**Benchtop glue dispensing robot: product brief**

**Who needs it and why**
- An equipment rental firm lends machines to small assembly shops for a few weeks at a time. Its customers now dose glue by hand.
- Each machine is moved often, set up by strangers and wiped down with alcohol between hires.

**What it must do**
- Move a glue outlet over a work area of 300 × 300 mm, with 100 mm of height.
- Carry 10 kg of work and fixture, and 5 kg of dispensing tool.
- Reach 500 mm/s across the work and 300 mm/s vertically.
- Return to a point within 0.1 mm.
- Clear parts 80 mm tall with a needle that stands 25 mm below the outlet.
- Start and stop glue at up to 6 bar without dripping, and also drive a customer's syringe.

**What it must fit**
- Bench space 700 mm wide, 750 mm deep and 700 mm high, at every position. At most 40 kg, for two people to lift.
- 230 V mains by IEC C13 lead, at most 350 W. Shop air at 0.4 to 0.7 MPa by 6 mm tube.
- Luer slip needles to ISO 80369-7; glue hoses with G1/8 ends.
- The firm's fixtures, up to 300 × 300 mm: M4 on a 40 mm grid. Its tool brackets: M5, 94 mm across, in rows 35 mm apart.

**Safety and service**
- Electrical equipment to EN 60204-1. One stop button removes drive power and shuts off the glue.
- The tool must not sink when power fails.
- Leads and fuses can be reached with the machine on its feet.

**Volume, cost and maker**
- 300 machines a year.
- Direct cost: €1,600 at most.
- The maker is a small machine builder. It can spend €25,000 on tooling, and two fitters assemble everything.

The designer's answer:

**What the brief sets**

I take 3 m/s² as the working acceleration; it reaches 500 mm/s in 0.5² / (2 × 3) = 42 mm. The moving masses, estimated, are 11.5 kg for the loaded table, 11 kg for the head with a 5 kg tool, and 6.2 kg for the part that rises. The forces are therefore small. Cost, hard handling and glue settle more of the design than strength does.

**1. Move the work under a fixed gantry**

The table runs front to back, the head runs across a fixed beam, and the tool plate rises on the head.
- A travelling gantry would move beam, columns and head, about 19 kg, and need a drive or a link on both sides.
- A one-sided arm would hold the head more than 300 mm out, and its sag would change along the stroke.

The fixed gantry needs one drive per axis and is held at both ends. The columns stand outside the 460 mm base, so a 300 mm fixture passes between them.

**2. One belt drive, used three times**

A 20-tooth, 3 mm pitch pulley moves the load 60 mm per turn, so 500 mm/s needs 500 rpm. A screw of 10 mm lead would need 3,000 rpm, where a stepper has little torque left. A coarser screw costs more and needs its own end bearings. Servos would add encoders and dearer drivers, against the €1,600 aim.

The pitch radius is 9.55 mm.

| Axis | Force needed | Motor gives, running |
|---|---|---|
| Table | 11.5 × 3 = 35 N, plus friction | 0.8 N m / 9.55 mm = 84 N |
| Head | 11 × 3 = 33 N, plus friction | 84 N |
| Tool | 6.2 × (9.8 + 3) = 79 N, plus friction | 1.3 N m / 9.55 mm = 136 N |

The short motor would leave the tool axis almost no margin, so that axis gets the 76 mm NEMA 23; the others have the 56 mm one. Pulleys, idlers, forks, belt holders and sensors are common to all three.

The belt is open-ended, cut from the roll, and clamped by six teeth at each end. A new one threads in without taking out the idler's pin.

**3. Keep the tool up when power fails**

A spring-set brake on the tool motor holds 1.5 N m / 9.55 mm = 157 N at the belt, against 6.2 × 9.8 = 61 N. A tension spring pulls 5 to 19 N and roughly carries the slide's own weight.

**4. Rails on extruded housings**

Each housing is a 6063-T6 extrusion with its rail seats and motor seat machined. Table and head each run on two size 15 rails and four blocks. The tool slide has one rail and two blocks, which keeps the head narrow.

- **Table housing.** It rests on two cross members 260 mm apart. Its section has I of about 20,800 mm⁴, so 113 N at mid-span bends it 113 × 260³ / (48 × 69,000 × 20,800) = 0.03 mm. Over the rear overhang it is about 0.04 mm. This ignores the help of the steel rails.
- **Cross members.** These 40 × 12 mm bars give more than the housing. With the table fully back the rear one takes 113 × 314 / 260 = 136 N, half at each row of housing screws, 149 mm in from the bar's own screws. It sags up to 68 × 149² × 598 / (6 × 69,000 × 5,760) = 0.4 mm if its ends are free to tilt. The sag repeats under the same load.
- **Columns.** They are 30 mm thick in the direction of head travel. With I of at least 1.2 × 10⁵ mm⁴ each and 255 mm free, 33 N sways the pair 33 × 255³ / (12 × 69,000 × 2.4 × 10⁵) = 0.003 mm, if the joints are rigid.

Dowels locate cross members, table housing, columns, beam, head, table and tool plate, so a rebuilt machine returns to square without setting.

**5. Keep glue off the guides**

Covers lie over all three axes. The table's saddle dips under the cover's skirts and rises again outside them, so there is no slot above the rails for drips to enter. The table is only 200 × 148 mm, to keep it light; larger work needs the firm's fixture plate.

**6. A valve that shuts by itself**

Air under a 16 mm piston lifts a 3.95 mm needle, and a spring closes it.
- Air at 0.4 MPa gives π/4 × (16² − 3.95²) × 0.4 = 75.5 N. The spring needs 34 N shut and 60 N at the full 6.5 mm lift, so the valve opens at the lowest shop pressure if its seals rub with less than 15 N; that friction is to be measured.
- The acetal seat bears 34 N on π/4 × (3² − 1.6²) = 5.1 mm², or 7 MPa.
- A micrometer limits the lift.
- Separate seals hold air and glue, with an open window between them, so a leak shows and cannot cross over.

Parts in the glue are stainless steel or acetal, with FKM seals. A separate solenoid works the valve at line pressure, so the glue pressure can be set low. A regulator, a second solenoid and a vacuum generator serve a syringe, with suck-back.

**7. Electrics that open from above**

A 24 V, 350 W supply, three drivers and the board stand on a steel tray. Two deck plates draw out to the rear as hatches, each leaving 135 mm clear between table housing and base side. The stop button's contact drops two relays in series, and either one cuts the drivers; it also cuts both solenoids and sets the brake. With a single relay, a welded contact would leave the drivers live. The relays' contacts are force-guided and rated 10 A, against the drivers' 7 A peak. The reset button can switch the coils on again only through a break contact of each relay, so drive power stays off if either has stuck.

**8. Spend the tooling money on dies**

At 300 a year the table housing alone uses 150 m of profile, enough to justify a die. Eleven dies cover base sides, front panel, columns, three housings, two saddles and three covers. One die serves both base sides, since the bar turned end for end is the other hand; the columns do the same. Moulded covers would take the budget for a few parts.

**Making**
- Extruded, sawn and machined: the profiles above.
- Milled from 6061-T6: table, tool plate, tool saddle, caps, forks and belt holders.
- Laser cut, bent where needed: tray, rear panel, hoods, air box, cheeks and deck plates.
- Turned or milled for the valve: stainless and acetal wet parts, black anodised aluminium air parts and a brass piston.
- Finish: outer aluminium is anodised and outer steel sheet powder coated, to stand wiping with alcohol.
- Bought: motors, rails, belts, pulleys, bearings, electrics, pneumatics, micrometer, drag chain and pendant.

**Cables and tubes**
- Mains runs in sheathed cords clipped along the right side, with boots over inlet and switch.
- Head leads climb inside the left column, pass through the beam's left end and reach the head by a drag chain.
- The valve's 3.2 mm air tube rolls in a loop inside the tool axis.

**Assembly**
1. Dowel and screw the base frame; fit its earth studs.
2. Build each axis on the bench, belt clamped before the rails go on.
3. Fit the table axis, panels, electrics tray with its relays already wired, and feet.
4. Fit left column, beam and right column, drawing the leads through while they are open.
5. Add head, chain, tool plate, valve and air box.
6. Plug in the leads from above, then close deck, cover and table.

For service, table, cover and end plates come off and the hatches slide out.

**Check against the brief**

| Target | Verdict |
|---|---|
| 300 × 300 × 100 mm | Met with the bare outlet, which travels 300, 300 and 100 mm; not met in height with the 25 mm needle, which leaves 88 mm, less any fixture plate |
| 10 kg and 5 kg; 500 and 300 mm/s | Met on the forces above; motor torque at speed to be tested |
| Within 0.1 mm | To be tested; 16 microsteps give 60 / 3,200 = 0.019 mm |
| Parts 80 mm tall | Met: outlet rises 114 mm above the table, 89 mm under the needle, which leaves 9 mm for a fixture plate |
| Glue at 6 bar, no drip; syringe | Functions provided; sealing and drip to be tested |
| 700 × 750 × 700 mm | Met: about 625 wide with the chain at its far right and 592 high; about 585 deep, or about 690 over the pendant's plug and a 300 mm fixture fully back |
| 40 kg | Met by estimate, 35 kg; to be weighed |
| Mains, air, needle, hose, fixture and bracket interfaces | Met: C14 inlet, 6 mm push-in port, Luer slip tip, G1/8 port, M4 at 40 mm, M5 holes 94 mm across in rows 35 mm apart; brackets bolt through the tool plate's two free rows, with nuts behind |
| 350 W | Met by estimate: the loads draw about 7.7 A × 24 V = 185 W, before the supply's losses; to be tested |
| EN 60204-1 | To be tested |
| Frequent moves, wiping with alcohol | To be tested |
| Stop button | Met, even with one relay's contact welded: the other cuts the drivers, and the next start is barred; the solenoids lose their current, so the spring shuts the glue valve |
| Tool holds without power | Holding met while the belt is whole, 157 N against 61 N; not met if it breaks; the drop while the brake sets is to be tested |
| Leads and fuses on its feet | Met; some plugs lie under the table housing or a cross member and are reached from the side; the relays' terminal screws have 40 mm above them there and need an angled screwdriver |
| €1,600 and €25,000 | Not costed; common drives, open belts, steppers and dies serve them; parts and the eleven dies are to be priced before release |
| 300 a year by two fitters | Not shown: each fitter has 150 machines a year to build; the hours per machine are to be worked out |

**Trade-offs I accept**
- There are no encoders, so lost steps go unnoticed until the next homing.
- The table's height shifts by up to about 0.4 mm along its travel under 10 kg, so glue heights must be taught with the work in place.
- The power supply's screws are under the tray, so changing it means reaching below the base.

**What I don't accept, and do next**

Two weak spots can hurt someone. The model that follows has no cure for them yet, and items 1 to 4 hold up its release.
1. The brake holds through the belt; if that breaks, the tool falls. The tool slide must get a spring-driven catch that the belt's tension holds off; its grip on the falling 6.2 kg has to be worked out and tested, and it takes room in the narrow head.
2. Nothing keeps hands from the moving table, head and needle, which can push with 125 N, and at the tool with 209 N plus its weight. A risk assessment must settle the guard or other safeguard.
3. The outlet comes down to 14 mm above the table, 11 mm too low for the 25 mm needle. With that needle I limit the tool axis in the controller to 88 mm below its top, which leaves 114 − 88 − 25 = 1 mm; a fixture plate takes its thickness off the limit. For the full 100 mm the beam must rise 12 mm on longer columns, to about 604 mm overall, unless the firm agrees to 88 mm; it is still to be asked.
4. The catch and the second stop relay add to the direct cost, so they go into the costing against €1,600.

design.py (build123d, millimetres) builds the pieces and their assembly, and ends with product, the parts list, where each made piece names the folder of its shop programs. Its other words: bodies: what moves as one, the first standing still; joins: how the copies of a body hold; joints: a tree, each at 0 in the pose drawn; stops: copies that meet at the end of a range; loops: pins that close a linkage; couples: gears, screws, belts and cables; springs: their two ends; cables: drawn only; order: each copy with the way it comes from, and how far; show: about six seconds of the product at work; carries: the load of its use; yearly: how many are made in a year; spec: the ratings, loads, sizes and flows of such a product; drives: what moves each axis; tools: tool points with their payload. Part 1 of 4:

FILE: design.py
"""Benchtop glue dispensing robot: fixed gantry, moving table, 300 x 300 x 100 mm, needle valve."""

import math
from collections import namedtuple

from build123d import *


# ---------------------------------------------------------------- standards
PITCH = {3: 0.5, 4: 0.7, 5: 0.8, 6: 1.0}  # ISO metric coarse
CLEARANCE = {3: 3.4, 4: 4.5, 5: 5.5, 6: 6.6}
COUNTERBORE = {3: 6, 4: 7.5, 5: 10}
CLINCH_D = 4.2  # self-clinching nuts and standoffs M3
DRILL_POINT = 118
LEAD_IN, RELIEF = 0.3, 2  # chamfer of a seat; groove at the end of a turned thread
THIN, THICK = 1.5, 2  # sheet gauges; the inside bend radius is one thickness
DOWEL_D, DOWEL_L, LONG_DOWEL_L, PIN_GRIP = 5, 10, 16, 0.03  # a pin's hole is reamed so much under to press, over to slip
SEAM = 0.3  # between neighbouring flanges

# ---------------------------------------------------------------- base
BASE_W, BASE_H, BASE_Z = 460, 95, 25
DECK_Z = BASE_Z + BASE_H
DECK_FRONT, DECK_L, DECK_T = -255, 500, 5
DECK_REAR = DECK_FRONT + DECK_L
SIDE_TOP, SIDE_WEB, SIDE_FLANGE = 27, 6, 8
SIDE_SLOT, SIDE_SLOT_W = 15.5, 8  # T-slot, from the outer face
SIDE_RIBS = ((18, 19), (38, 65))  # reach and height of the two inner ribs
RIB_T = 10
SIDE_END_HOLES = ((13, SIDE_RIBS[0][1]), (20, SIDE_RIBS[1][1]))
CROSS_Y, CROSS_W, CROSS_T = (-150, 110), 40, 12
CROSS_Z = BASE_Z + SIDE_RIBS[1][1] + RIB_T / 2
CROSS_SCREW_IN, CROSS_SCREW_Y = 31, 11
DECK_SCREW_X, DECK_SCREW_Y = 50, (-225, -45, 85, 215)  # under the Y cover
Y_DOWELS = [(-DECK_SCREW_X, -12), (DECK_SCREW_X, 12)]  # square the Y housing on the rear cross member
TRAY_FRONT, TRAY_SCREW_IN = -315, 17
TRAY_SCREW_Y, FOOT_Y = (-185, -20, 140), (-230, 220)
FOOT_D, FOOT_WEB = 32, 10
FRONT_D, FRONT_FLAT, FRONT_SLOPE, FRONT_WALL, FRONT_R = 70, 17, 40, 3, 5
FRONT_PORT_IN = 6.5
BUTTON_DOWN = 28  # along the slope
BUTTON_X, STOP_X = (30, 80, 180), 130
BUTTON_D, STOP_D, PANEL_PLAY = 19, 22, 0.5  # standard 19 and 22 mm panel switches
LOW_ROW, ROCKER_X, SOCKET_X = 23, 120, -120  # on the upright face
ROCKER_CUT = (28, 22)
DSUB_SCREWS, DSUB_CUT = 25, (19.6, 11.4)  # DE-9
REAR_FLANGE, REAR_ROW = 10, 45
FAN_X, FAN_SIZE, FAN_T, FAN_SCREWS = 75, 60, 15, 50
INLET_X, INLET_CUT, INLET_SCREWS = 150, (28.5, 33), 40  # IEC 60320 C14

# ---------------------------------------------------------------- electrics on the tray
SUPPLY_AT, SUPPLY_SIZE, SUPPLY_SCREWS = (125, 45), (115, 215, 30), (50, 150)
DRIVER_X, DRIVER_Y, DRIVER_SIZE, DRIVER_SCREWS = -72, (180, -70, 55), (76, 118, 34), 112
DRIVER_PLUGS = {"signal": -35, "power": 10, "motor": 32}
RELAY_AT, RELAY_SCREWS, RELAY_H = [(25, -110), (41, 0)], 60, 42
FUSE_AT, FUSE_SIZE, FUSE_SCREWS, FUSE_PITCH, FUSE_TERMINAL = (100, -98), (54, 42, 20), 68, 13, 16
EAR_T = 3
MAINS_D, CLIP_X, CLIP_REACH, CLIP_T = 6, (145, 170), 9, 1.5  # sheathed mains cords, in clips under the cross members
BOOT_LAP, BOOT_ROOM, BOOT_WALL, BOOT_HOLE_X, BOOT_STRETCH = 8, 16, 2.5, 6, 1.055
TOOTHED_T, LUG_T, LUG_BARREL, EARTH_PAD = 0.5, 1, 5, 12  # the pad round an earth point is masked against the coat
EARTH_AT, EARTH_REAR, EARTH_FRONT, EARTH_HOUSING = (195, 60), 185, (175, -52.5), (212, 0)  # studs in tray, rear panel, front panel and Y housing
EARTH_SIDE = [(175, 67), (-90, 67)]  # two studs in the right side
BOARD_AT, BOARD_SIZE, BOARD_R, BOARD_T, STANDOFF_H = (-95, -195), (160, 100), 2, 1.6, 8
BOARD_Z = BASE_Z - THICK + STANDOFF_H
BOARD_HOLES = [(-75, -45), (75, -45), (-75, 45), (75, 45), (0, -31), (0, 31)]
BOARD_SOCKETS = {
    "home X": (-63, 42), "home Z": (-51, 42), "solenoid": (-40, 42), "drive X": (-27, 42), "drive Z": (-12, 42),
    "drive Y": (3, 42), "home Y": (17, 42), "fan": (29, 42), "relay 1": (41, 42), "power": (57, 42),
    "pendant": (-45, -42), "dispense": (8, -42), "reset": (20, -42), "stop input": (32, -42), "stop loop": (44, -42), "start": (56, -42),
    "pilot": (-68, 18), "brake": (-54, 18), "relay 2": (48, 18),
}

# ---------------------------------------------------------------- gantry
COLUMN_W, COLUMN_D, COLUMN_H, COLUMN_Y = 30, 90, 450, 130
COLUMN_WALL, COLUMN_SKIN = 5, 6  # inner wall; outer wall with its strip recess
COLUMN_TOP = BASE_Z + COLUMN_H
STRIP_MOUTH, STRIP_W, STRIP_IN = 56, 58.4, 2.8
COLUMN_CAP_HOLES = ((23, 9), (23, 81))  # from the inner face and from the front
COLUMN_BOLT_Y = (155, 195)
DUCT_LOW, DUCT_LOW_D = (175, 67), 25  # cable way from base to left column (y, z)
DUCT_HIGH, DUCT_HIGH_D = (184, 420), 25  # from column to beam
DUCT_BOX, DUCT_BOX_D = (192, 415), 14  # from column to air box
KEY_WAY_D = 8  # through air box, strip and column to the X belt's tension screw
BEAM_Z, BEAM_H, BEAM_BACK, BEAM_WALL = 425, 100, -56, 4
BEAM_PORTS = [(v, w) for v in (-42.5, 42.5) for w in (4.5, -32)]
BEAM_DOWELS = [(-30, 1.5), (30, 1.5)]
X_COVER = (518, 80, 4)
COVER_SCREWS, X_COVER_SCREW_X = 32, 254.5

# ---------------------------------------------------------------- belt drive, shared by the three axes
# An axis has its own frame: origin on the motor shaft at the housing's floor, x toward the idler, z toward the saddle.
FLOOR_T = 6
MOTOR_SIZE, MOTOR_L, MOTOR_FLANGE, MOTOR_BOLTS, MOTOR_PILOT = 57, 56, 5, 47.14, 38.1  # NEMA 23
Z_MOTOR_L, BRAKE_D, BRAKE_L, BRAKE_SOCKET = 76, 50, 36, (29, 13)  # the socket: from the axis and from the motor's rear face
SHAFT_D, SHAFT_L, SHAFT_FLAT = 8, 24, 0.5
MOTOR_SOCKET = (34.5, 17)  # from the axis and from the rear face
TEETH, BELT_PITCH, BELT_W, BELT_BACK, BELT_MID = 20, 3, 15, 1.3, 12  # HTD 3M
PULLEY_D, PULLEY_FLANGE, PULLEY_W, HUB_D, HUB_L = 18.34, 24, 18, 18, 7
PULLEY_Z = BELT_MID - PULLEY_W / 2
RAIL_V, RAIL_W, RAIL_H, RAIL_PITCH, RAIL_SEAT, RAIL_WEB = 30, 15, 10, 40, 9, 5.5  # size 15 miniature guide
TROUGH, SHOULDER_V, SHOULDER_H, LIP_H = 20, 41, 11.5, 24
BLOCK_L, BLOCK_W, BLOCK_H, BLOCK_HOLES, BLOCK_U = 42, 32, 16, (20, 25), 28  # the blocks end 6 inside the saddle, beyond a squeezed buffer
SADDLE_L, SADDLE_T, SADDLE_WEB = 110, 6.5, 3
SADDLE_Z = RAIL_SEAT + BLOCK_H
WING_H = 19
HOLDER_TEETH, HOLDER_V, HOLDER_SLOT, HOLDER_ROOF, HOLDER_JAW = 12, (1.5, 19), 4.5, 11, 12  # the jaw reaches between two guide blocks
HOLDER_L = HOLDER_TEETH * BELT_PITCH
HOLDER_H = SADDLE_Z - BELT_MID + BELT_W / 2
HOLDER_SCREWS = [(-HOLDER_L / 4, 4.5), (HOLDER_L / 4, 4.5)]
PRESSURE_T = 3
FORK_W, FORK_H, FORK_LEG, FORK_THROAT, FORK_L, FORK_EAR = 14, 24, 2.5, 13.5, 32, 6
FORK_SLOTS, FORK_TRAVEL = [(23, -13), (23, 13)], 6
BEARING_BORE, BEARING_D, BEARING_W, SHIM_T = 5, 13, 4, 0.5  # 695
IDLER_SEAT, IDLER_BORE = BEARING_D - 0.012, 11  # N7
SENSOR_BACK, SENSOR_SCREW_V, SENSOR_BASE, SENSOR_LEAD, SENSOR_WAY = 28.5, 15.5, 2.5, 16, 12  # the way through the floor passes the lead's plug
FLAG_U, FLAG_L, FLAG_H, FLAG_HOLES = -22.5, 14, 17, [(-3.5, -9), (3.5, -9)]
BUMPER_D, BUMPER_H, BUMPER_AT, BUMPER_STUD = 10, 15, (20, SADDLE_Z + 2.5), 5
SHORT_PILLAR, LONG_PILLAR, PILLAR_THREAD = 8, 38, 6

Drive = namedtuple("Drive", "name frame belt home travel now rails start end motor_turn motor_l brake")
HEAD_X, TABLE_Y, Z_OFFSET = -62, -131, 15
Y_DRIVE = Drive("Y", Plane((0, 212, 113), (0, -1, 0), (0, 0, 1)), 900, 48, 300, 212 - TABLE_Y, (-1, 1), -33, 467, 0, MOTOR_L, False)
X_DRIVE = Drive("X", Plane((198, 164, BEAM_Z), (-1, 0, 0), (0, -1, 0)), 837, 48, 300, 198 - HEAD_X, (-1, 1), -32, 428, 0, MOTOR_L, False)
Z_DRIVE = Drive("Z", Plane((HEAD_X - Z_OFFSET, 82, 550), (0, 0, -1), (0, -1, 0)), 492, 80, 100, 100, (1,), -31, 252, 90, Z_MOTOR_L, True)
DRIVES = (Y_DRIVE, X_DRIVE, Z_DRIVE)

# ---------------------------------------------------------------- Y module and table
Y_COVER_W, Y_COVER_H = 120, 28
Y_COVER_SKIRT, Y_DIP_T = 17, 4  # the slot under the skirt is too low for a finger
Y_DECK = DECK_Z - Y_DRIVE.frame.origin.Z
Y_PLATE_HIGH, Y_PLATE_LOW = (56, 24.5), (45, 7.5)  # end plate screws, above the deck
END_BLOCK = (10, 102, 25)
END_BLOCK_WEB, TENSION_SINK = 12, 4.5
Y_WING, Y_WING_H, Y_DIP, Y_CHANNEL = (61, 72), 14, 12, 94
TABLE = (200, 148, 10)
TABLE_GRID, TABLE_FIXINGS, TABLE_EDGE_HOLES, TABLE_WEB = 40, (132, 60), (60, 132), 4.5
TABLE_Z = Y_DRIVE.frame.origin.Z + SADDLE_Z + Y_WING_H
PLATE_R, PLATE_EDGE = 4, 0.5

# ---------------------------------------------------------------- head
Z_W, Z_BACK, Z_BACK_T, Z_CAP_T, Z_CAP_FRONT = 98, -38, 5, 8, 34
Z_COVER = (Z_DRIVE.end - Z_DRIVE.start + 2 * Z_CAP_T, 78, 3)
Z_MOUNT, Z_ACCESS_D = (72, 104), 9.5  # bolts to the X saddle, across and upright
Z_CAP_HOLES = [(Z_OFFSET + v, w) for v, w in ((-45, -3), (45, -3), (45, -33))]
Z_WING, Z_WING_FROM = (41, 53), 5
NOTCH_W, X_NOTCH, Z_NOTCH, NOTCH_R = 59, 73, 48, 5.5  # the motors' way through the rear walls, with finger room at the X motor's socket
X_HOOD, X_HOOD_U, X_HOOD_SCREWS = (112, 66, 14), 22, (80, 82)
Z_HOOD = (Z_W, 86, 92)
Z_HOOD_SCREW_X, Z_HOOD_LAP, Z_HOOD_EAR = 30, 12, 12
POST_V, POST_FIXED, POST_MOVING, POST_D, POST_GROOVE = 53, -15, 35, 6, 4  # balance spring
BALANCE_WIRE, BALANCE_D, BALANCE_COILS, BALANCE_FREE, BALANCE_TENSION = 1, 10, 100, 118, 3  # the initial tension in N
BALANCE_L = Z_DRIVE.now + POST_MOVING - POST_FIXED - POST_D
TOOL_PLATE = (110, 200, 8)
TOOL_Y, TOOL_Z = 30, 322  # front face and lower edge
TOOL_HOLE_X, TOOL_ROWS = 47, (80, 115, 150, 185)
TOOL_DOWEL_ROWS, TOOL_DOWEL_OUT = [(a + b) / 2 for a, b in zip(TOOL_ROWS, TOOL_ROWS[1:])], 3.5  # blind, for each of the plate's three heights
TUBE_CLIP_W, TUBE_CLIP_T, TUBE_CLIP_REACH = 6.4, 0.8, 7  # P-clips of the valve's air tube
SADDLE_CLIP, TOOL_CLIP = (48, -17.5), (-51, 48)  # their screws, under the Z saddle and behind the tool plate

# ---------------------------------------------------------------- needle valve
VALVE, VALVE_R, TIES, TIE_L = 25, 1, 19, 70
VALVE_Y, VALVE_Z = TOOL_Y - VALVE / 2, 280  # the heights below count from the nozzle's shoulder
BODY_H, SEAL_BLOCK_H, CYLINDER_H, CAP_H, CAP_STEP, CAP_RELIEF = 36, 21, 35, 10, 3, 7
SEAL_BLOCK_Z = BODY_H + THICK
CYLINDER_Z = SEAL_BLOCK_Z + SEAL_BLOCK_H
CAP_Z = CYLINDER_Z + CYLINDER_H
VALVE_SCREWS = [(-8.5, 23.5), (8.5, 23.5)]
VALVE_SINK = 3
MOUNT_H, MOUNT_SCREW_X = 24, 3.5
NOZZLE_D, NOZZLE_BARREL, NOZZLE_CONE, NOZZLE_L = 23, 10, 16, 24
NOZZLE_THREAD, NOZZLE_SPIGOT = 14, 8  # M14 x 1
LUER_TIP, LUER_TAPER = 3.96, 0.06  # ISO 80369-7 male Luer slip, 8 long
SEAT_Z, OUTLET_D, NOZZLE_BORE, CHAMBER_D, CHAMBER_H = -12, 1.6, 8.5, 7, 26
SEAT_D, SEAT_H, SEAT_MOUTH = 7.5, 4, 3
GLUE_PORT_Z, G18_D, G18_PITCH = 15.5, 9.728, 0.907  # G1/8
AIR_PORT_Z, VENT_Z = 67, 90  # M5 at the rear, clear of the floor of the bore
ELBOW_WAY, ELBOW_WAY_Z = (16, 42, 5.5), 78  # window in the tool plate behind the cylinder: elbow and tube come out through it
VALVE_DOWEL, VALVE_DOWELS = (2.5, 8), [(-TIES / 2, 0), (TIES / 2, 0)]  # centre the air half on the glue half
VALVE_DOWEL_IN = (VALVE_DOWEL[1] - THICK) / 2
BUSH_D, BUSH_H, BUSH_SEAT, BUSH_BORE, BUSH_GRIP = 10, 9.5, 5, 4.1, 0.08
STEM_BORE, NEEDLE_D, NEEDLE_STUD, NEEDLE_ANGLE, LIFT = 4.2, 3.95, 12.5, 30, 2
STEM_GLAND, FACE_GLAND, CORD = (6.4, 2), 1.2, 1.5
WINDOW, WINDOW_R, WINDOW_SILL = (18, 13.5), 3.5, 4
GLAND_THREAD, GLAND_SHANK, GLAND_D, GLAND_H, CAPSTAN_HOLE = 10, 8, 11, 13, 2  # M10 x 1
BORE, PISTON_D, PISTON_Z, PISTON_H, PISTON_GROOVE = 16, 15.9, 69, 8, (13.4, 2)
SPIGOT_D, SPIGOT_H, BORE_DEPTH = 12, 1.5, 29
MICROMETER_RANGE, MICROMETER_PITCH = 6.5, 0.5
CLOSING_WIRE, CLOSING_D, CLOSING_COILS, CLOSING_FREE, SPRING_POCKET = 1.5, 14.5, 5, 28.5, 3  # 34 N shut, 42 N open
CLOSING_L = CAP_Z + SPRING_POCKET - PISTON_Z - PISTON_H
SPINDLE_DOWN = CAP_Z + CAP_H - PISTON_Z - NEEDLE_STUD - LIFT

# ---------------------------------------------------------------- air box, from its lower right front corner
BOX_W, BOX_D, BOX_H, BOX_LIP = 72, 120, 194, 14
BOX_AT = (-BASE_W / 2 - COLUMN_W, 95, COLUMN_TOP - BOX_H)
BOX_MID = -BOX_W / 2
GAUGE_Z, THROTTLE_Z, REGULATOR_Z = 144, 97, 47
GAUGE_D, THROTTLE_D, REGULATOR_D, FITTING_D, SHUT_OFF_D = 40, 12, 30, 10, 14
TOP_FITTINGS, LOW_FITTING, SHUT_OFF_Y = [(-48, 32), (-48, 62), (-19, 62)], (-20, 48), 92  # syringe, tank and inlet; exhaust
BOX_SCREW_Z, BOX_SIDE_SCREW = (75, 115), (23, 8)
LID_SCREWS = [(y, z) for y in (14, BOX_D - 14) for z in (9, BOX_H - 9)]
SOLENOID_AT, PILOT_AT, EJECTOR_AT, UNIT_SCREWS = (-57, 70), (-36, 70), (-15, 82), 20  # on the rear wall

# ---------------------------------------------------------------- drag chain
LINKS, LYING_LINKS, LINK_PITCH, LINK_H, LINK_W, LINK_BORE, LINK_SWING = 30, 12, 20, 19, 38, 30, 36
LOOP_LINKS = 5.8
CHAIN_Y = 184
CHAIN_START = (-168, COLUMN_TOP + THIN + LINK_H / 2)
HEAD_TOP = Z_DRIVE.frame.origin.Z - Z_DRIVE.start + Z_CAP_T
CHAIN_END = (HEAD_X + 20, HEAD_TOP - LINK_H / 2)
ANCHOR_L, ANCHOR_FLOOR, ANCHOR_SCREWS = 38, 3, (15, 10)
CHAIN_SLOT = ((-208, -190), (171, 189))  # in the beam's top
CHAIN_LANES = {"air": 173.5, "brake": 177, "home": 180.5, "motor": 185.5}

# ---------------------------------------------------------------- pendant and its lead
PENDANT_AT, PENDANT_TURN = (-138, -247), 1.5
PENDANT_L, PENDANT_GRIP, PENDANT_HEAD, PENDANT_SPLIT, PENDANT_H = 205, 82, 106, 13, 27
PENDANT_BAY = (35, 2, 17)  # the recess for the plug
KEY, KEY_PITCH, KEY_FIRST = (13.4, 10.8), (15.2, 12.7), 32
SCREEN, SCREEN_Y = (68, 50), 162
PLUGS_AT, PLUG_H, PLUG_L = [(86, -160), (81, -76)], 15, 42
COIL_AT, COIL_R, LEAD_D = (140, -126), (46, 58), 6
COIL_LIFT = (3, 3, 3, 12, 19, 19, 19, 5)


# ================================================================ features
SIDES = {"+X": (1, 0, 0), "-X": (-1, 0, 0), "+Y": (0, 1, 0), "-Y": (0, -1, 0), "+Z": (0, 0, 1), "-Z": (0, 0, -1)}
STANDING, HANGING = (Align.CENTER, Align.CENTER, Align.MIN), (Align.CENTER, Align.CENTER, Align.MAX)
HoleRow = namedtuple("HoleRow", "kind side mouths d depth through pitch")
HOLE_TABLE = []  # every hole feature enters its row here, as in the hole table of a drawing


def spot(side, level, point):
    """A point on a face that looks toward side: level along that axis, point along the other two."""
    place = list(point)
    place.insert("XYZ".index(side[1]), level)
    return tuple(place)


def on_face(side, level, points):
    """Places on a face, each with its z axis out of the face."""
    return [Plane(spot(side, level, p), (0, 1, 0) if side[1] == "X" else (1, 0, 0), SIDES[side]).location for p in points]


def four(width, height, centre=(0, 0)):
    return [(centre[0] + a * width / 2, centre[1] + b * height / 2) for a in (-1, 1) for b in (-1, 1)]


def pair(x, y):
    return [(-x, y), (x, y)]


def about(size, centre=0):
    return centre - size / 2, centre + size / 2


def both_halves(half, centre=0):
    """Corners of a symmetric outline from those of its right half."""
    return [(centre + x, *rest) for x, *rest in half] + [(centre - x, *rest) for x, *rest in reversed(half)]


def outline(corners):
    """A sketch through corners (x, y) or (x, y, radius)."""
    points = [tuple(c[:2]) for c in corners]
    area = sum(a[0] * b[1] - a[1] * b[0] for a, b in zip(points, points[1:] + points[:1]))
    with BuildSketch() as sketch:
        Polygon(*(points if area > 0 else points[::-1]), align=None)
        for x, y, radius in (c for c in corners if len(c) == 3):
            fillet(sketch.vertices().sort_by_distance((x, y, 0))[0], radius)
    return sketch.sketch


def folded(middle, t):
    """The section of a sheet with square bends, from the corners of its middle line."""
    points = [Vector(p) for p in middle]
    ways = [(b - a).normalized() for a, b in zip(points, points[1:])]
    left, right = [], []
    for p, before, after in zip(points, ways[:1] + ways, ways + ways[-1:]):
        turn = before.cross(after).Z
        shift = Vector(0, 0, 1).cross(before + after if turn else before) * (t / 2)
        for edge, sign in ((left, 1), (right, -1)):
            corner = p + shift * sign
            edge.append((corner.X, corner.Y, t if turn * sign > 0 else 2 * t) if turn else (corner.X, corner.Y))
    return outline(left + right[::-1])


def along(axis, sketch, span, mode=Mode.ADD):
    """Extrudes a sketch, drawn in the other two axes, over a span of this one."""
    start, length = min(span), abs(span[1] - span[0])
    plane = {"X": Plane.YZ.offset(start), "Y": Plane.XZ.offset(-start), "Z": Plane.XY.offset(start)}[axis]
    extrude(plane * sketch, length, SIDES["+" + axis], mode=mode)


def turned(profile, mode=Mode.ADD):
    """Revolves corners (r, z) about the z axis."""
    revolve(Plane.XZ * outline(profile), Axis.Z, mode=mode)


def block(xs, ys, zs, mode=Mode.ADD):
    with Locations(tuple(sum(span) / 2 for span in (xs, ys, zs))):
        Box(*(abs(b - a) for a, b in (xs, ys, zs)), mode=mode)


def boss(side, level, points, d, height):
    with Locations(*on_face(side, level, points)):
        Cylinder(d / 2, height, align=STANDING)


def opening(side, level, points, d, depth):
    with Locations(*on_face(side, level, points)):
        Cylinder(d / 2, depth, align=HANGING, mode=Mode.SUBTRACT)


def hexagon(flats):
    with BuildSketch() as sketch:
        RegularPolygon(flats / 2, 6, major_radius=False)
    return sketch.sketch


def rounded(width, height, radius, centres=((0, 0),)):
    with BuildSketch() as sketch:
        with Locations(*centres):
            RectangleRounded(width, height, radius)
    return sketch.sketch


def point_length(d):
    return d / 2 / math.tan(math.radians(DRILL_POINT / 2))


def drill_cut(side, level, points, d, depth, through):
    opening(side, level, points, d, depth)
    if not through:
        with Locations(*[place * Pos(0, 0, -depth) for place in on_face(side, level, points)]):
            Cone(0, d / 2, point_length(d), align=HANGING, mode=Mode.SUBTRACT)


def lead_in(side, level, points, d):
    with Locations(*on_face(side, level, points)):
        Cone(d / 2, d / 2 + LEAD_IN, LEAD_IN, align=HANGING, mode=Mode.SUBTRACT)


def enter(kind, side, level, points, d, depth, through, pitch=0):
    HOLE_TABLE.append(HoleRow(kind, side, [spot(side, level, p) for p in points], d, depth, through, pitch))
    return HOLE_TABLE[-1]


def pilot(row):
    """Diameter and depth of the drill that goes before a tap or a reamer."""
    under, beyond = (row.pitch, 2.5 * row.pitch) if row.kind == "tap" else (0.5 if row.d > 13 else 0.2, 1)
    return round(row.d - under + 0.01, 1), row.depth + (0 if row.through else beyond)


def drilled(side, level, points, d, depth, through=True):
    enter("drill", side, level, points, d, depth, through)
    drill_cut(side, level, points, d, depth, through)


def tapped(side, level, points, m, depth, through=False, pitch=None):
    row = enter("tap", side, level, points, m, depth, through, pitch or PITCH[m])
    opening(side, level, points, m, depth)
    if not through:
        drill_cut(side, level, points, *pilot(row), False)


def reamed(side, level, points, d, depth, through=True):
    """A blind one has a flat floor."""
    row = enter("ream", side, level, points, d, depth, through)
    opening(side, level, points, d, depth)
    lead_in(side, level, points, d)
    if not through:
        opening(side, level, points, *pilot(row))
    return row


def recessed(side, level, points, d, depth):
    enter("recess", side, level, points, d, depth, False)
    opening(side, level, points, d, depth)


def earth_pads(side, level, points):
    """Left bare by the coat."""
    enter("pad", side, level, points, EARTH_PAD, 0, False)


def counterbored(side, level, points, m, thickness, web):
    """For a socket screw whose head bears on a web of the given thickness."""
    drilled(side, level, points, CLEARANCE[m], thickness)
    recessed(side, level, points, COUNTERBORE[m], thickness - web)


# ================================================================ base
def handed(points, hand):
    return [(hand * x, *rest) for x, *rest in points]


def side_section(hand):
    """x runs inward from the outer face for hand = 1."""
    ledge, mouth, chamber = BASE_H - DECK_T, about(SIDE_SLOT_W, SIDE_SLOT), about(13, SIDE_SLOT)
    corners = [(0, 0, 1), (24, 0), (24, SIDE_FLANGE, 1), (SIDE_WEB, SIDE_FLANGE, 1)]
    for reach, height in SIDE_RIBS:
        low, high = about(RIB_T, height)
        corners += [(SIDE_WEB, low, 1), (reach, low, 1), (reach, high, 1), (SIDE_WEB, high)]
    corners += [(SIDE_WEB, ledge - 6, 1), (SIDE_TOP + 8, ledge - 6, 1), (SIDE_TOP + 8, ledge, 1), (SIDE_TOP, ledge), (SIDE_TOP, BASE_H, 0.5)]
    corners += [(mouth[1], BASE_H, 0.5), (mouth[1], BASE_H - 2.5), (chamber[1], BASE_H - 2.5), (chamber[1], BASE_H - 7.5, 1)]
    corners += [(chamber[0], BASE_H - 7.5, 1), (chamber[0], BASE_H - 2.5), (mouth[0], BASE_H - 2.5), (mouth[0], BASE_H, 0.5), (0, BASE_H, 1)]
    return outline(handed(corners, hand))


def base_side(hand):
    with BuildPart() as side:
        along("Y", side_section(hand), (DECK_FRONT, DECK_REAR))
        outer = "-X" if hand > 0 else "+X"
        tapped(outer, 0, [(y, h) for y in COLUMN_BOLT_Y for _, h in SIDE_RIBS], 6, 12.5)
        reamed(outer, 0, [(y, DUCT_LOW[1] - BASE_Z) for y in COLUMN_BOLT_Y], DOWEL_D - PIN_GRIP, SIDE_WEB)
        if hand > 0:
            drilled(outer, 0, [(DUCT_LOW[0], DUCT_LOW[1] - BASE_Z)], DUCT_LOW_D, SIDE_WEB)
        else:
            studs = [(y, z - BASE_Z) for y, z in EARTH_SIDE]
            drilled(outer, 0, studs, 4, SIDE_WEB)
            earth_pads("-X", -SIDE_WEB, studs)
        tapped("-Z", 0, [(hand * TRAY_SCREW_IN, y) for y in TRAY_SCREW_Y], 4, SIDE_FLANGE, True)
        tapped("-Z", 0, [(hand * TRAY_SCREW_IN, y) for y in FOOT_Y], 5, SIDE_FLANGE, True)
        cross_holes = [(hand * CROSS_SCREW_IN, y) for middle in CROSS_Y for y in about(2 * CROSS_SCREW_Y, middle)]
        drilled("-Z", CROSS_Z - BASE_Z - RIB_T, cross_holes, CLEARANCE[5], RIB_T)
        reamed("-Z", CROSS_Z - BASE_Z - RIB_T, [(hand * CROSS_SCREW_IN, y) for y in CROSS_Y], DOWEL_D - PIN_GRIP, RIB_T)
        tapped("-Y", DECK_FRONT, handed(SIDE_END_HOLES, hand), 4, 10)
        tapped("+Y", DECK_REAR, handed(SIDE_END_HOLES, hand), 4, 10)
    return side.part


def make_left_side():
    return base_side(1)


def make_right_side():
    return base_side(-1)


def make_cross_member():
    with BuildPart() as member:
        Box(BASE_W - 2 * SIDE_WEB - 1, CROSS_W, CROSS_T, align=STANDING)
        tapped("+Z", CROSS_T, four(BASE_W - 2 * CROSS_SCREW_IN, 2 * CROSS_SCREW_Y), 5, CROSS_T, True)
        drilled("+Z", CROSS_T, pair(DECK_SCREW_X, 0), CLEARANCE[5], CROSS_T)
        reamed("+Z", CROSS_T, pair(BASE_W / 2 - CROSS_SCREW_IN, 0) + Y_DOWELS, DOWEL_D + PIN_GRIP, CROSS_T)
        tapped("+Z", CROSS_T, [(x, 0) for x in CLIP_X], 4, CROSS_T, True)
    return member.part


def make_deck_plate():
    """Origin on its row of screws. The left plate is the right one turned over.
    They are the hatches of the base: notched round the end blocks, they lift and draw out to the rear once the Y cover is off."""
    inner, screws = SHOULDER_V + SEAM - DECK_SCREW_X, [(0, y) for y in DECK_SCREW_Y]
    with BuildPart() as plate:
        block((inner, BASE_W / 2 - SIDE_TOP - SEAM - DECK_SCREW_X), (DECK_FRONT + SEAM, DECK_REAR - SEAM), about(DECK_T))
        for y in (DECK_FRONT, DECK_REAR):
            block((inner, END_BLOCK[1] / 2 + SEAM - DECK_SCREW_X), about(2 * (END_BLOCK[0] + SEAM), y), about(DECK_T), Mode.SUBTRACT)
        opening("+Z", DECK_T / 2, screws, 5, DECK_T)
        for side, level in zip(("-Z", "+Z"), about(DECK_T)):
            earth_pads(side, level, screws)
    return plate.part


def front_corners(inset):
    """Upper crease, lower crease and foot of the front panel (y, z), so far under its skin."""
    slope = math.radians(FRONT_SLOPE)
    crease = BASE_H - (FRONT_D - FRONT_FLAT) * math.tan(slope)
    return [(-FRONT_FLAT + inset * math.tan(slope / 2), BASE_H - inset),
            (-FRONT_D + inset, crease - inset * math.tan(math.pi / 4 - slope / 2)),
            (-FRONT_D + inset, inset)]


def on_slope(x):
    """A place in the row of buttons, in the front panel's frame."""
    return Pos(x, -FRONT_FLAT, BASE_H) * Rot(FRONT_SLOPE, 0, 0) * Pos(0, -BUTTON_DOWN, 0)


def button_holes():
    return [(on_slope(x), BUTTON_D + PANEL_PLAY) for x in BUTTON_X] + [(on_slope(STOP_X), STOP_D + PANEL_PLAY)]


def front_section():
    lip = -FRONT_D + 25
    skin = [(*c, FRONT_R) for c in front_corners(0)]
    lining = [(*c, FRONT_R - FRONT_WALL) for c in front_corners(FRONT_WALL)]
    shell = outline([(0, BASE_H), *skin, (lip, 0), (lip, FRONT_WALL), *lining[::-1], (0, BASE_H - FRONT_WALL)])
    with BuildSketch() as section:
        add(shell)
        with Locations(*front_corners(FRONT_PORT_IN)):
            Circle(4.5)
            Circle(3.3 / 2, mode=Mode.SUBTRACT)
    return section.sketch


def make_front_panel():
    length = BASE_W - 2 * THICK
    with BuildPart() as panel:
        along("X", front_section(), about(length))
        for place, d in button_holes():
            with Locations(place):
                Cylinder(d / 2, FRONT_WALL + 1, align=HANGING, mode=Mode.SUBTRACT)
        wall = (-FRONT_D, -FRONT_D + FRONT_WALL)
        along("Y", rounded(*ROCKER_CUT, 1.6, [(ROCKER_X, LOW_ROW)]), wall, Mode.SUBTRACT)
        along("Y", rounded(*DSUB_CUT, 2, [(SOCKET_X, LOW_ROW)]), wall, Mode.SUBTRACT)
        tapped("-Y", -FRONT_D, [(x, LOW_ROW) for x in about(DSUB_SCREWS, SOCKET_X)], 3, FRONT_WALL, True)
        drilled("-Z", 0, [EARTH_FRONT], 4, FRONT_WALL)
        earth_pads("+Z", FRONT_WALL, [EARTH_FRONT])
        tapped("-X", -length / 2, front_corners(FRONT_PORT_IN), 4, 10)
        tapped("+X", length / 2, front_corners(FRONT_PORT_IN), 4, 10)
    return panel.part


def make_left_cheek():
    """Closes the front panel's end; its flange is screwed to the end of the base side."""
    flange, bend = (10, 76), 2 * THICK
    with BuildPart() as cheek:
        along("X", outline([(-SEAM, BASE_H), *[(*c, FRONT_R) for c in front_corners(0)], (-SEAM, 0)]), (0, THICK))
        block((0, THICK), (-bend - 1, 0), (flange[0] - THICK, flange[1] + THICK), Mode.SUBTRACT)
        along("Z", folded([(THICK / 2, -10), (THICK / 2, -THICK / 2), (SIDE_TOP, -THICK / 2)], THICK), flange)
        opening("+Y", 0, SIDE_END_HOLES, CLEARANCE[4], THICK)
        opening("-X", 0, front_corners(FRONT_PORT_IN), CLEARANCE[4], THICK)
    return cheek.part


def make_right_cheek():
    left = make_left_cheek()
    with BuildPart() as cheek:
        mirror(left, Plane.YZ)
    return cheek.part


def make_rear_panel():
    t = THICK
    with BuildPart() as panel:
        along("X", folded([(REAR_FLANGE, t / 2), (t / 2, t / 2), (t / 2, BASE_H - t / 2), (REAR_FLANGE, BASE_H - t / 2)], t), about(BASE_W))
        opening("-Y", 0, [p for s, h in SIDE_END_HOLES for p in pair(BASE_W / 2 - s, h)], CLEARANCE[4], t)
        along("Y", rounded(*INLET_CUT, 2, [(INLET_X, REAR_ROW)]), (0, t), Mode.SUBTRACT)
        with BuildSketch(Plane.XZ):
            for row, length in enumerate((30, 44, 52, 54, 52, 44, 30), -3):
                with Locations((FAN_X, REAR_ROW + 7 * row)):
                    SlotOverall(length, 4)
        extrude(amount=-t, mode=Mode.SUBTRACT)
        opening("-Y", 0, [(x, REAR_ROW) for x in about(INLET_SCREWS, INLET_X)], CLEARANCE[3], t)
        drilled("+Y", t, four(FAN_SCREWS, FAN_SCREWS, (FAN_X, REAR_ROW)), 3, t)
        drilled("+Y", t, [(EARTH_REAR, REAR_ROW)], 4, t)
        earth_pads("-Y", 0, [(EARTH_REAR, REAR_ROW)])
    return panel.part


def ear_holes():
    """The tray's studs for the drivers, the relays and the fuse block."""
    drivers = [(DRIVER_X, y) for middle in DRIVER_Y for y in about(DRIVER_SCREWS, middle)]
    return drivers + [(x, y) for x, middle in RELAY_AT for y in about(RELAY_SCREWS, middle)] + [(x, FUSE_AT[1]) for x in about(FUSE_SCREWS, FUSE_AT[0])]


def edge_holes(ys):
    return [p for y in ys for p in pair(BASE_W / 2 - TRAY_SCREW_IN, y)]


def make_tray():
    with BuildPart() as tray:
        with BuildSketch():
            with Locations((0, (TRAY_FRONT + DECK_REAR) / 2)):
                RectangleRounded(BASE_W - 2, DECK_REAR - TRAY_FRONT, 3)
            with Locations((115, -200)), GridLocations(10, 1, 10, 1):  # cooling air comes in here
                SlotOverall(60, 4, rotation=90, mode=Mode.SUBTRACT)
        extrude(amount=THICK)
        opening("+Z", THICK, edge_holes(TRAY_SCREW_Y) + four(*SUPPLY_SCREWS, SUPPLY_AT), CLEARANCE[4], THICK)
        opening("+Z", THICK, edge_holes(FOOT_Y), CLEARANCE[5], THICK)
        drilled("+Z", THICK, [(BOARD_AT[0] + x, BOARD_AT[1] + y) for x, y in BOARD_HOLES], CLINCH_D, THICK)
        drilled("+Z", THICK, [EARTH_AT], 4, THICK)
        earth_pads("+Z", THICK, [EARTH_AT])
        drilled("+Z", THICK, ear_holes(), 3, THICK)
    return tray.part


def make_controller_board():
    with BuildPart() as board:
        extrude(rounded(*BOARD_SIZE, BOARD_R), BOARD_T)
        opening("+Z", BOARD_T, BOARD_HOLES, 3.2, BOARD_T)
    return board.part


# ================================================================ columns
def column_section(hand):
    """x runs outward from the inner face for hand = 1, y back from the front."""
    w, d, wall = COLUMN_W, COLUMN_D, COLUMN_WALL
    mouth, recess, floor, inner = about(STRIP_MOUTH, d / 2), about(STRIP_W + 0.6, d / 2), w - STRIP_IN, w - COLUMN_SKIN
    skin = outline(handed([(0, 0, 1), (w, 0, 1), (w, mouth[0]), (w - 1, mouth[0]), (w - 1, recess[0]), (floor, recess[0]), (floor, recess[1]),
                           (w - 1, recess[1]), (w - 1, mouth[1]), (w, mouth[1]), (w, d, 1), (0, d, 1)], hand))
    void = outline(handed([(wall, wall, 2), (17, wall, 2), (17, 15, 2), (inner, 15, 1), (inner, d - 15, 1), (17, d - 15, 2), (17, d - wall, 2), (wall, d - wall, 2)], hand))
    with BuildSketch() as section:
        add(skin)
        add(void, mode=Mode.SUBTRACT)
        with Locations(*[(0, y) for y in mouth]):
            Rectangle(2, 2.5, mode=Mode.SUBTRACT)
        with Locations(*[(hand * x, y) for x in about(2.5, w / 2) for y in (0, d)]):
            Circle(0.5, mode=Mode.SUBTRACT)
    return section.sketch


def on_column(points):
    return [(y - COLUMN_Y, z - BASE_Z) for y, z in points]


def base_bolts():
    return [(y, BASE_Z + h) for y in COLUMN_BOLT_Y for _, h in SIDE_RIBS]


def beam_end(v, w):
    """y and z of a point of the beam's section."""
    return X_DRIVE.frame.origin.Y - w, BEAM_Z - v


def beam_bolts():
    return [beam_end(*port) for port in BEAM_PORTS]


def beam_dowels():
    return [beam_end(*dowel) for dowel in BEAM_DOWELS]


def box_bolts():
    return [(COLUMN_Y + COLUMN_CAP_HOLES[0][1], BOX_AT[2] + z) for z in BOX_SCREW_Z]


def column(hand):
    inner, outer = ("-X", "+X") if hand > 0 else ("+X", "-X")
    floor, floor_t = hand * (COLUMN_W - STRIP_IN), COLUMN_SKIN - STRIP_IN
    with BuildPart() as post:
        along("Z", column_section(hand), (0, COLUMN_H))
        bolts = on_column(base_bolts() + beam_bolts())
        drilled(inner, 0, bolts, CLEARANCE[6], COLUMN_WALL)
        drilled(outer, floor, bolts, 11.5, floor_t)  # the bolts' way in, behind the strip
        reamed(inner, 0, on_column([(y, DUCT_LOW[1]) for y in COLUMN_BOLT_Y] + beam_dowels()), DOWEL_D + PIN_GRIP, COLUMN_WALL)
        tapped(inner, 0, on_column([beam_end(*BUMPER_AT)]), 4, BUMPER_STUD + 1.5)
        tapped("-Y", 0, [(hand * (X_COVER_SCREW_X - BASE_W / 2), z - BASE_Z) for z in about(COVER_SCREWS, BEAM_Z)], 3, 7)
        tapped("-Z", 0, handed(COLUMN_CAP_HOLES, hand), 4, 10)
        tapped("+Z", COLUMN_H, handed(COLUMN_CAP_HOLES, hand), 4, 10)
        if hand < 0:  # the left column carries the harness, the air box and the X belt's tension screw
            tension = on_column([beam_end(0, BELT_MID)])
            drilled(inner, 0, tension, CLEARANCE[4], COLUMN_WALL)
            drilled(outer, floor, tension, KEY_WAY_D, floor_t)
            drilled(inner, 0, on_column([DUCT_LOW]), DUCT_LOW_D, COLUMN_WALL)
            drilled(inner, 0, on_column([DUCT_HIGH]), DUCT_HIGH_D, COLUMN_WALL)
            drilled(outer, floor, on_column([DUCT_BOX]), DUCT_BOX_D, floor_t)
            tapped(outer, hand * COLUMN_W, on_column(box_bolts()), 4, 8)
    return post.part


def make_left_column():
    return column(-1)


def make_right_column():
    return column(1)


def column_strip(holes):
    with BuildPart() as strip:
        block(about(THIN), about(STRIP_W, COLUMN_D / 2), (0, COLUMN_H - SEAM))
        for place, d in holes:
            opening("+X", THIN / 2, on_column([place]), d, THIN)
    return strip.part


def make_left_strip():
    return column_strip([(DUCT_BOX, DUCT_BOX_D), (beam_end(0, BELT_MID), KEY_WAY_D)])


def make_right_strip():
    return column_strip([])


def make_column_cap():
    with BuildPart() as cap:
        extrude(rounded(COLUMN_W, COLUMN_D, 1, [(COLUMN_W / 2, 0)]), THIN)
        opening("+Z", THIN, [(x, y - COLUMN_D / 2) for x, y in COLUMN_CAP_HOLES], CLEARANCE[4], THIN)
    return cap.part


# ================================================================ the three axes
def centres(drive):
    return (drive.belt - TEETH * BELT_PITCH) / 2


def middle(drive):
    return drive.home + drive.travel / 2


def rail_length(drive):
    return drive.travel + SADDLE_L + 5


def rail_stations(drive):
    count = int(rail_length(drive) // RAIL_PITCH) + 1
    return [(k - (count - 1) / 2) * RAIL_PITCH for k in range(count)]


def rail_holes(drive):
    return [(middle(drive) + u, side * RAIL_V) for side in drive.rails for u in rail_stations(drive)]


def fork_holes(drive):
    return [(centres(drive) + u, v) for u, v in FORK_SLOTS]


def sensor_holes(drive):
    return [(drive.home - SENSOR_BACK, v) for v in about(2 * SENSOR_SCREW_V)]


def block_places(drive):
    return [(u, side * RAIL_V) for side in drive.rails for u in (-BLOCK_U, BLOCK_U)]


def block_holes(drive):
    return [p for place in block_places(drive) for p in four(*BLOCK_HOLES, place)]


RAIL_RIB = [(TROUGH, 0), (TROUGH, RAIL_SEAT), (RAIL_V + RAIL_W / 2, RAIL_SEAT), (RAIL_V + RAIL_W / 2, SHOULDER_H)]


def drive_seats(drive):
    """What every housing has: the motor's pilot and threads, and the threads of rails, fork and sensor."""
    opening("+Z", 0, [(0, 0)], MOTOR_PILOT + 0.1, FLOOR_T)
    lead_in("-Z", -FLOOR_T, [(0, 0)], MOTOR_PILOT + 0.1)
    for side in (-1, 1):
        top = RAIL_SEAT if side in drive.rails else 0
        tapped("+Z", top, pair(MOTOR_BOLTS / 2, side * MOTOR_BOLTS / 2), 4, top + FLOOR_T, True)
    tapped("+Z", RAIL_SEAT, rail_holes(drive), 3, 7.5)
    tapped("+Z", 0, fork_holes(drive), 4, FLOOR_T, True)
    tapped("+Z", 0, sensor_holes(drive), 3, FLOOR_T, True)
    drilled("+Z", 0, [(drive.home - SENSOR_BACK + SENSOR_LEAD, 0)], SENSOR_WAY, FLOOR_T)


def y_section():
    ledge, edge = Y_DECK - DECK_T, Y_COVER_W / 2
    return outline(both_halves([*RAIL_RIB, (SHOULDER_V, SHOULDER_H, 1), (SHOULDER_V, ledge), (edge, ledge, 1), (edge, -FLOOR_T, 1)]))


def end_block_places():
    return Y_DRIVE.start + END_BLOCK[0] / 2, Y_DRIVE.end - END_BLOCK[0] / 2


def make_y_housing():
    ledge, origin = Y_DECK - DECK_T, Y_DRIVE.frame.origin.Y
    with BuildPart() as housing:
        along("X", y_section(), (Y_DRIVE.start, Y_DRIVE.end))
        for u in end_block_places():
            block(about(END_BLOCK[0], u), about(Y_COVER_W), (Y_DECK, SHOULDER_H), Mode.SUBTRACT)
        drive_seats(Y_DRIVE)
        tapped("+Z", Y_DECK, [(u, v) for u in end_block_places() for v in (-RAIL_V, RAIL_V)], 4, Y_DECK + FLOOR_T, True)
        tapped("+Z", ledge, [(origin - y, v) for v in (-DECK_SCREW_X, DECK_SCREW_X) for y in DECK_SCREW_Y], 4, ledge + FLOOR_T, True)
        tapped("+Z", ledge, [(origin - y, v) for v in (-DECK_SCREW_X, DECK_SCREW_X) for y in CROSS_Y], 5, ledge + FLOOR_T, True)
        reamed("+Z", ledge, [(origin - CROSS_Y[1] - y, x) for x, y in Y_DOWELS], DOWEL_D - PIN_GRIP, ledge + FLOOR_T)
        drilled("+Z", 0, [EARTH_HOUSING], 4, FLOOR_T)
        earth_pads("-Z", -FLOOR_T, [EARTH_HOUSING])
    return housing.part


def beam_section():
    """The beam's top is on the -x side of this sketch, with the raised track that the chain lies on."""
    edge, inner, back = BEAM_H / 2, BEAM_H / 2 - BEAM_WALL, BEAM_BACK + BEAM_WALL
    port = about(12, BEAM_PORTS[1][1])
    skin = outline(both_halves([*RAIL_RIB, (edge - 3, SHOULDER_H, 1), (edge - 3, LIP_H, 1), (edge, LIP_H, 1.5), (edge, BEAM_BACK, 1)]))
    void = outline(both_halves([(inner, -FLOOR_T, 1), (inner, port[1], 1), (37, port[1], 3), (37, port[0], 3), (inner, port[0], 1), (inner, back, 1)]))
    with BuildSketch() as section:
        add(skin)
        with Locations((-edge, X_DRIVE.frame.origin.Y - CHAIN_Y)):
            Rectangle(2 * THIN, LINK_W + 6)
        add(void, mode=Mode.SUBTRACT)
        with Locations(*BEAM_PORTS):
            Circle(2.5, mode=Mode.SUBTRACT)
    return section.sketch


def motor_notch(drive, reach):
    return outline([(drive.start - 1, -NOTCH_W / 2), (reach, -NOTCH_W / 2, NOTCH_R), (reach, NOTCH_W / 2, NOTCH_R), (drive.start - 1, NOTCH_W / 2)])


def chain_slot():
    """Length, width and middle of the cable slot in the beam's top."""
    (x0, x1), (y0, y1) = CHAIN_SLOT
    return x1 - x0, y1 - y0, (X_DRIVE.frame.origin.X - (x0 + x1) / 2, X_DRIVE.frame.origin.Y - (y0 + y1) / 2)


def make_beam():
    origin, top = X_DRIVE.frame.origin, -BEAM_H / 2 - THIN
    length, width, slot = chain_slot()
    with BuildPart() as beam:
        along("X", beam_section(), (X_DRIVE.start, X_DRIVE.end))
        drive_seats(X_DRIVE)
        along("Z", motor_notch(X_DRIVE, X_NOTCH), (BEAM_BACK, BEAM_BACK + BEAM_WALL), Mode.SUBTRACT)
        tapped("-Z", BEAM_BACK, four(*X_HOOD_SCREWS, (X_HOOD_U, 0)), 3, BEAM_WALL, True)
        along("Y", rounded(length, width, 3.5, [slot]), (top, top + THIN + BEAM_WALL), Mode.SUBTRACT)
        anchor = [(origin.X - CHAIN_START[0] + ANCHOR_SCREWS[0], w) for w in about(2 * ANCHOR_SCREWS[1], origin.Y - CHAIN_Y)]
        tapped("-Y", top, anchor, 3, 6.5)
        for side, end in (("-X", X_DRIVE.start), ("+X", X_DRIVE.end)):
            tapped(side, end, BEAM_PORTS, 6, 14)
            seats = reamed(side, end, BEAM_DOWELS, DOWEL_D - PIN_GRIP, DOWEL_L / 2, False)
            drill_cut(side, end, BEAM_DOWELS, seats.d, pilot(seats)[1], False)  # reamed down to the drill's point
    return beam.part


def z_section():
    left, right = about(Z_W, Z_OFFSET)
    back = Z_BACK + Z_BACK_T
    skin = outline([*RAIL_RIB, (SHOULDER_V, SHOULDER_H, 1), (SHOULDER_V, 0, 1), (right - 4, 0, 1), (right - 4, LIP_H - 4), (right - 6, LIP_H - 4),
                    (right - 6, LIP_H, 1), (right, LIP_H, 2), (right, Z_BACK, 1), (left, Z_BACK, 1), (left, LIP_H, 2), (left + 6, LIP_H, 1), (left + 6, 0, 1)])
    void = outline([(right - 8, -FLOOR_T, 1), (right - 8, -10, 1), (right - 4, -10, 1), (right - 4, -28, 1), (right - 8, -28, 1), (right - 8, back, 1),
                    (left + 4, back, 1), (left + 4, -FLOOR_T, 1)])
    with BuildSketch() as section:
        add(skin)
        add(void, mode=Mode.SUBTRACT)
    return section.sketch


def z_mount_holes():
    return four(Z_MOUNT[1], Z_MOUNT[0], (Z_DRIVE.frame.origin.Z - BEAM_Z, Z_OFFSET))


def z_dowel_holes():
    return [(u, Z_OFFSET) for u in about(Z_MOUNT[1], Z_DRIVE.frame.origin.Z - BEAM_Z)]


def z_hood_holes():
    """The hood's lower screws, in the Z axis' frame."""
    u = Z_DRIVE.start - Z_CAP_T - THIN + Z_HOOD[2] + Z_HOOD_EAR - 5
    return [(u, v) for v in about(2 * Z_HOOD_SCREW_X, Z_OFFSET)]

def make_z_housing():
    with BuildPart() as housing:
        along("X", z_section(), (Z_DRIVE.start, Z_DRIVE.end))
        drive_seats(Z_DRIVE)
        drilled("+Z", 0, z_mount_holes(), Z_ACCESS_D, FLOOR_T)  # the bolts' way in; one is the air tube's too
        drilled("-Z", Z_BACK, z_mount_holes(), CLEARANCE[5], Z_BACK_T)
        reamed("-Z", Z_BACK, z_dowel_holes(), DOWEL_D + PIN_GRIP, Z_BACK_T)
        tapped("+Z", 0, [(POST_FIXED, POST_V)], 4, FLOOR_T, True)
        along("Z", motor_notch(Z_DRIVE, Z_NOTCH), (Z_BACK, Z_BACK + Z_BACK_T), Mode.SUBTRACT)
        tapped("-Z", Z_BACK, z_hood_holes(), 3, Z_BACK_T, True)
        tapped("-X", Z_DRIVE.start, Z_CAP_HOLES, 3, 10)
        tapped("+X", Z_DRIVE.end, Z_CAP_HOLES, 3, 10)
    return housing.part


def saddle_holes(drive, top):
    """Blocks, belt holder and home flag. A saddle's origin is on the face that lies on the blocks."""
    counterbored("+Z", top, block_holes(drive) + HOLDER_SCREWS, 3, top, SADDLE_WEB)
    tapped("+Z", top, [(FLAG_U + u, v) for u, v in FLAG_HOLES], 3, top, True)


def y_saddle_section(stock=0):
    """It dips under the cover's skirts and rises outside them to the table. As extruded it has stock for the seats of blocks and table."""
    floor, top, (inner, outer) = Y_DIP_T - Y_DIP, Y_WING_H + stock, Y_WING
    return outline(both_halves([(Y_CHANNEL / 2, -stock), (Y_CHANNEL / 2, -Y_DIP, 1), (outer, -Y_DIP, 4), (outer, top), (inner, top),
                                (inner, floor, 1), (52, floor, 1), (52, SADDLE_T, 1)]))


def make_y_saddle():
    with BuildPart() as saddle:
        along("X", y_saddle_section(), about(SADDLE_L))
        saddle_holes(Y_DRIVE, SADDLE_T)
        tapped("+Z", Y_WING_H, four(*TABLE_FIXINGS[::-1]), 5, 10)
        reamed("+Z", Y_WING_H, [(0, v) for v in about(TABLE_FIXINGS[0])], DOWEL_D - PIN_GRIP, DOWEL_L / 2, False)
    return saddle.part


def x_saddle_section(stock=0):
    """As extruded it has stock for the seats of blocks and Z housing."""
    top, (inner, outer) = WING_H + stock, about(12, Z_MOUNT[1] / 2)
    return outline(both_halves([(outer, -stock), (outer, top), (inner + 0.5, top), (inner + 0.5, SADDLE_T, 0.5)]))


def make_x_saddle():
    with BuildPart() as saddle:
        along("X", x_saddle_section(), about(SADDLE_L))
        saddle_holes(X_DRIVE, SADDLE_T)
        tapped("+Z", WING_H, four(*Z_MOUNT), 5, 12.5)
        reamed("+Z", WING_H, [(0, v) for v in about(Z_MOUNT[1])], DOWEL_D - PIN_GRIP, DOWEL_L / 2, False)
    return saddle.part


def z_saddle_corners():
    half = [(Z_WING[0], -SADDLE_L / 2, 2), (Z_WING[0], Z_WING_FROM, 7.5), (Z_WING[1], Z_WING_FROM, 2), (Z_WING[1], SADDLE_L / 2, 2)]
    return [(u, v, r) for v, u, r in both_halves(half, Z_OFFSET)]


def make_z_saddle():
    lower_edge = Z_DRIVE.frame.origin.Z - Z_DRIVE.now - TOOL_Z
    with BuildPart() as saddle:
        extrude(outline(z_saddle_corners()), WING_H)
        block(about(SADDLE_L), about(2 * Z_WING[0], Z_OFFSET), (SADDLE_T, WING_H), Mode.SUBTRACT)
        block((-SADDLE_L / 2, Z_WING_FROM), about(2 * Z_WING[1], Z_OFFSET), (SADDLE_T, WING_H), Mode.SUBTRACT)
        saddle_holes(Z_DRIVE, SADDLE_T)
        tapped("+Z", WING_H, [(lower_edge - row, v) for row in TOOL_ROWS[:2] for v in about(2 * TOOL_HOLE_X, Z_OFFSET)], 5, 11)
        reamed("+Z", WING_H, [(lower_edge - TOOL_DOWEL_ROWS[0], v) for v in about(2 * TOOL_HOLE_X, Z_OFFSET)], DOWEL_D - PIN_GRIP, DOWEL_L - TOOL_DOWEL_OUT, False)
        tapped("-Z", 0, [(POST_MOVING, POST_V)], 4, SADDLE_T, True)
        tapped("+Z", SADDLE_T, [SADDLE_CLIP], 3, SADDLE_T, True)
    return saddle.part


def make_fork():
    """Carries the idler; slides between the rail ribs to tension the belt."""
    with BuildPart() as fork:
        extrude(outline(fork_corners(TROUGH - 0.5)), FORK_H)
        for side in (-1, 1):
            block((-FORK_W, FORK_L), (side * FORK_W / 2, side * TROUGH), (FORK_EAR, FORK_H), Mode.SUBTRACT)
        block((-FORK_W, FORK_THROAT), about(2 * TROUGH), (FORK_LEG, FORK_H - FORK_LEG), Mode.SUBTRACT)
        with BuildSketch(), Locations(*FORK_SLOTS):
            SlotCenterToCenter(FORK_TRAVEL, CLEARANCE[4])
        extrude(amount=FORK_EAR, mode=Mode.SUBTRACT)
        reamed("+Z", FORK_H, [(0, 0)], BEARING_BORE - PIN_GRIP, FORK_H)
        tapped("+X", FORK_L, [(0, BELT_MID)], 4, FORK_L - FORK_THROAT, True)
    return fork.part


def fork_corners(ear):
    half = [(FORK_W / 2, -FORK_W / 2, 5), (FORK_W / 2, FORK_THROAT, 7.5), (ear, FORK_THROAT, 1), (ear, FORK_L, 1)]
    return [(u, v, r) for v, u, r in both_halves(half)]


def holder_corners():
    near, far = HOLDER_V
    return both_halves([(HOLDER_L / 2, near), (HOLDER_L / 2, HOLDER_ROOF), (HOLDER_JAW / 2, HOLDER_ROOF, 5.5), (HOLDER_JAW / 2, far)])


def make_belt_holder():
    """Hangs under the saddle and joins the open belt's two ends: six teeth of each lie in its grooves, under the plate that the jaw's set screw presses."""
    face = PULLEY_D / 2
    with BuildPart() as holder:
        along("Z", outline(holder_corners()), (-HOLDER_H, 0))
        drilled("-Z", -HOLDER_H, [((k + 0.5) * BELT_PITCH - HOLDER_L / 2, face - 0.3) for k in range(HOLDER_TEETH)], 2, BELT_W + 0.2, False)
        block(about(HOLDER_L), (face, face + HOLDER_SLOT), (-HOLDER_H, -HOLDER_H + BELT_W + 0.2), Mode.SUBTRACT)
        tapped("+Z", 0, HOLDER_SCREWS, 3, 6)
        tapped("+Y", HOLDER_V[1], [(0, BELT_MID - SADDLE_Z)], 4, HOLDER_V[1] - face - HOLDER_SLOT, True)
    return holder.part


def make_pressure_plate():
    with BuildPart() as plate:
        along("Y", rounded(HOLDER_L, BELT_W, 1), (0, PRESSURE_T))
    return plate.part


def make_home_flag():
    with BuildPart() as flag:
        along("X", folded([(-13.5, -THIN / 2), (0, -THIN / 2), (0, -FLAG_H)], THIN), about(FLAG_L))
        opening("+Z", 0, FLAG_HOLES, CLEARANCE[3], THIN)
    return flag.part


def make_spring_post():
    """The balance spring's hook lies in its groove."""
    r, top, (low, high) = POST_D / 2, SADDLE_Z / 2 + 3.5, about(RELIEF, SADDLE_Z / 2)
    with BuildPart() as post:
        turned([(0, -FLOOR_T), (1.5, -FLOOR_T), (2, 0.5 - FLOOR_T), (2, -RELIEF), (1.5, -RELIEF), (1.5, 0), (r, 0),
                (r, low), (POST_GROOVE / 2, low), (POST_GROOVE / 2, high), (r, high), (r, top), (0, top)])
    return post.part
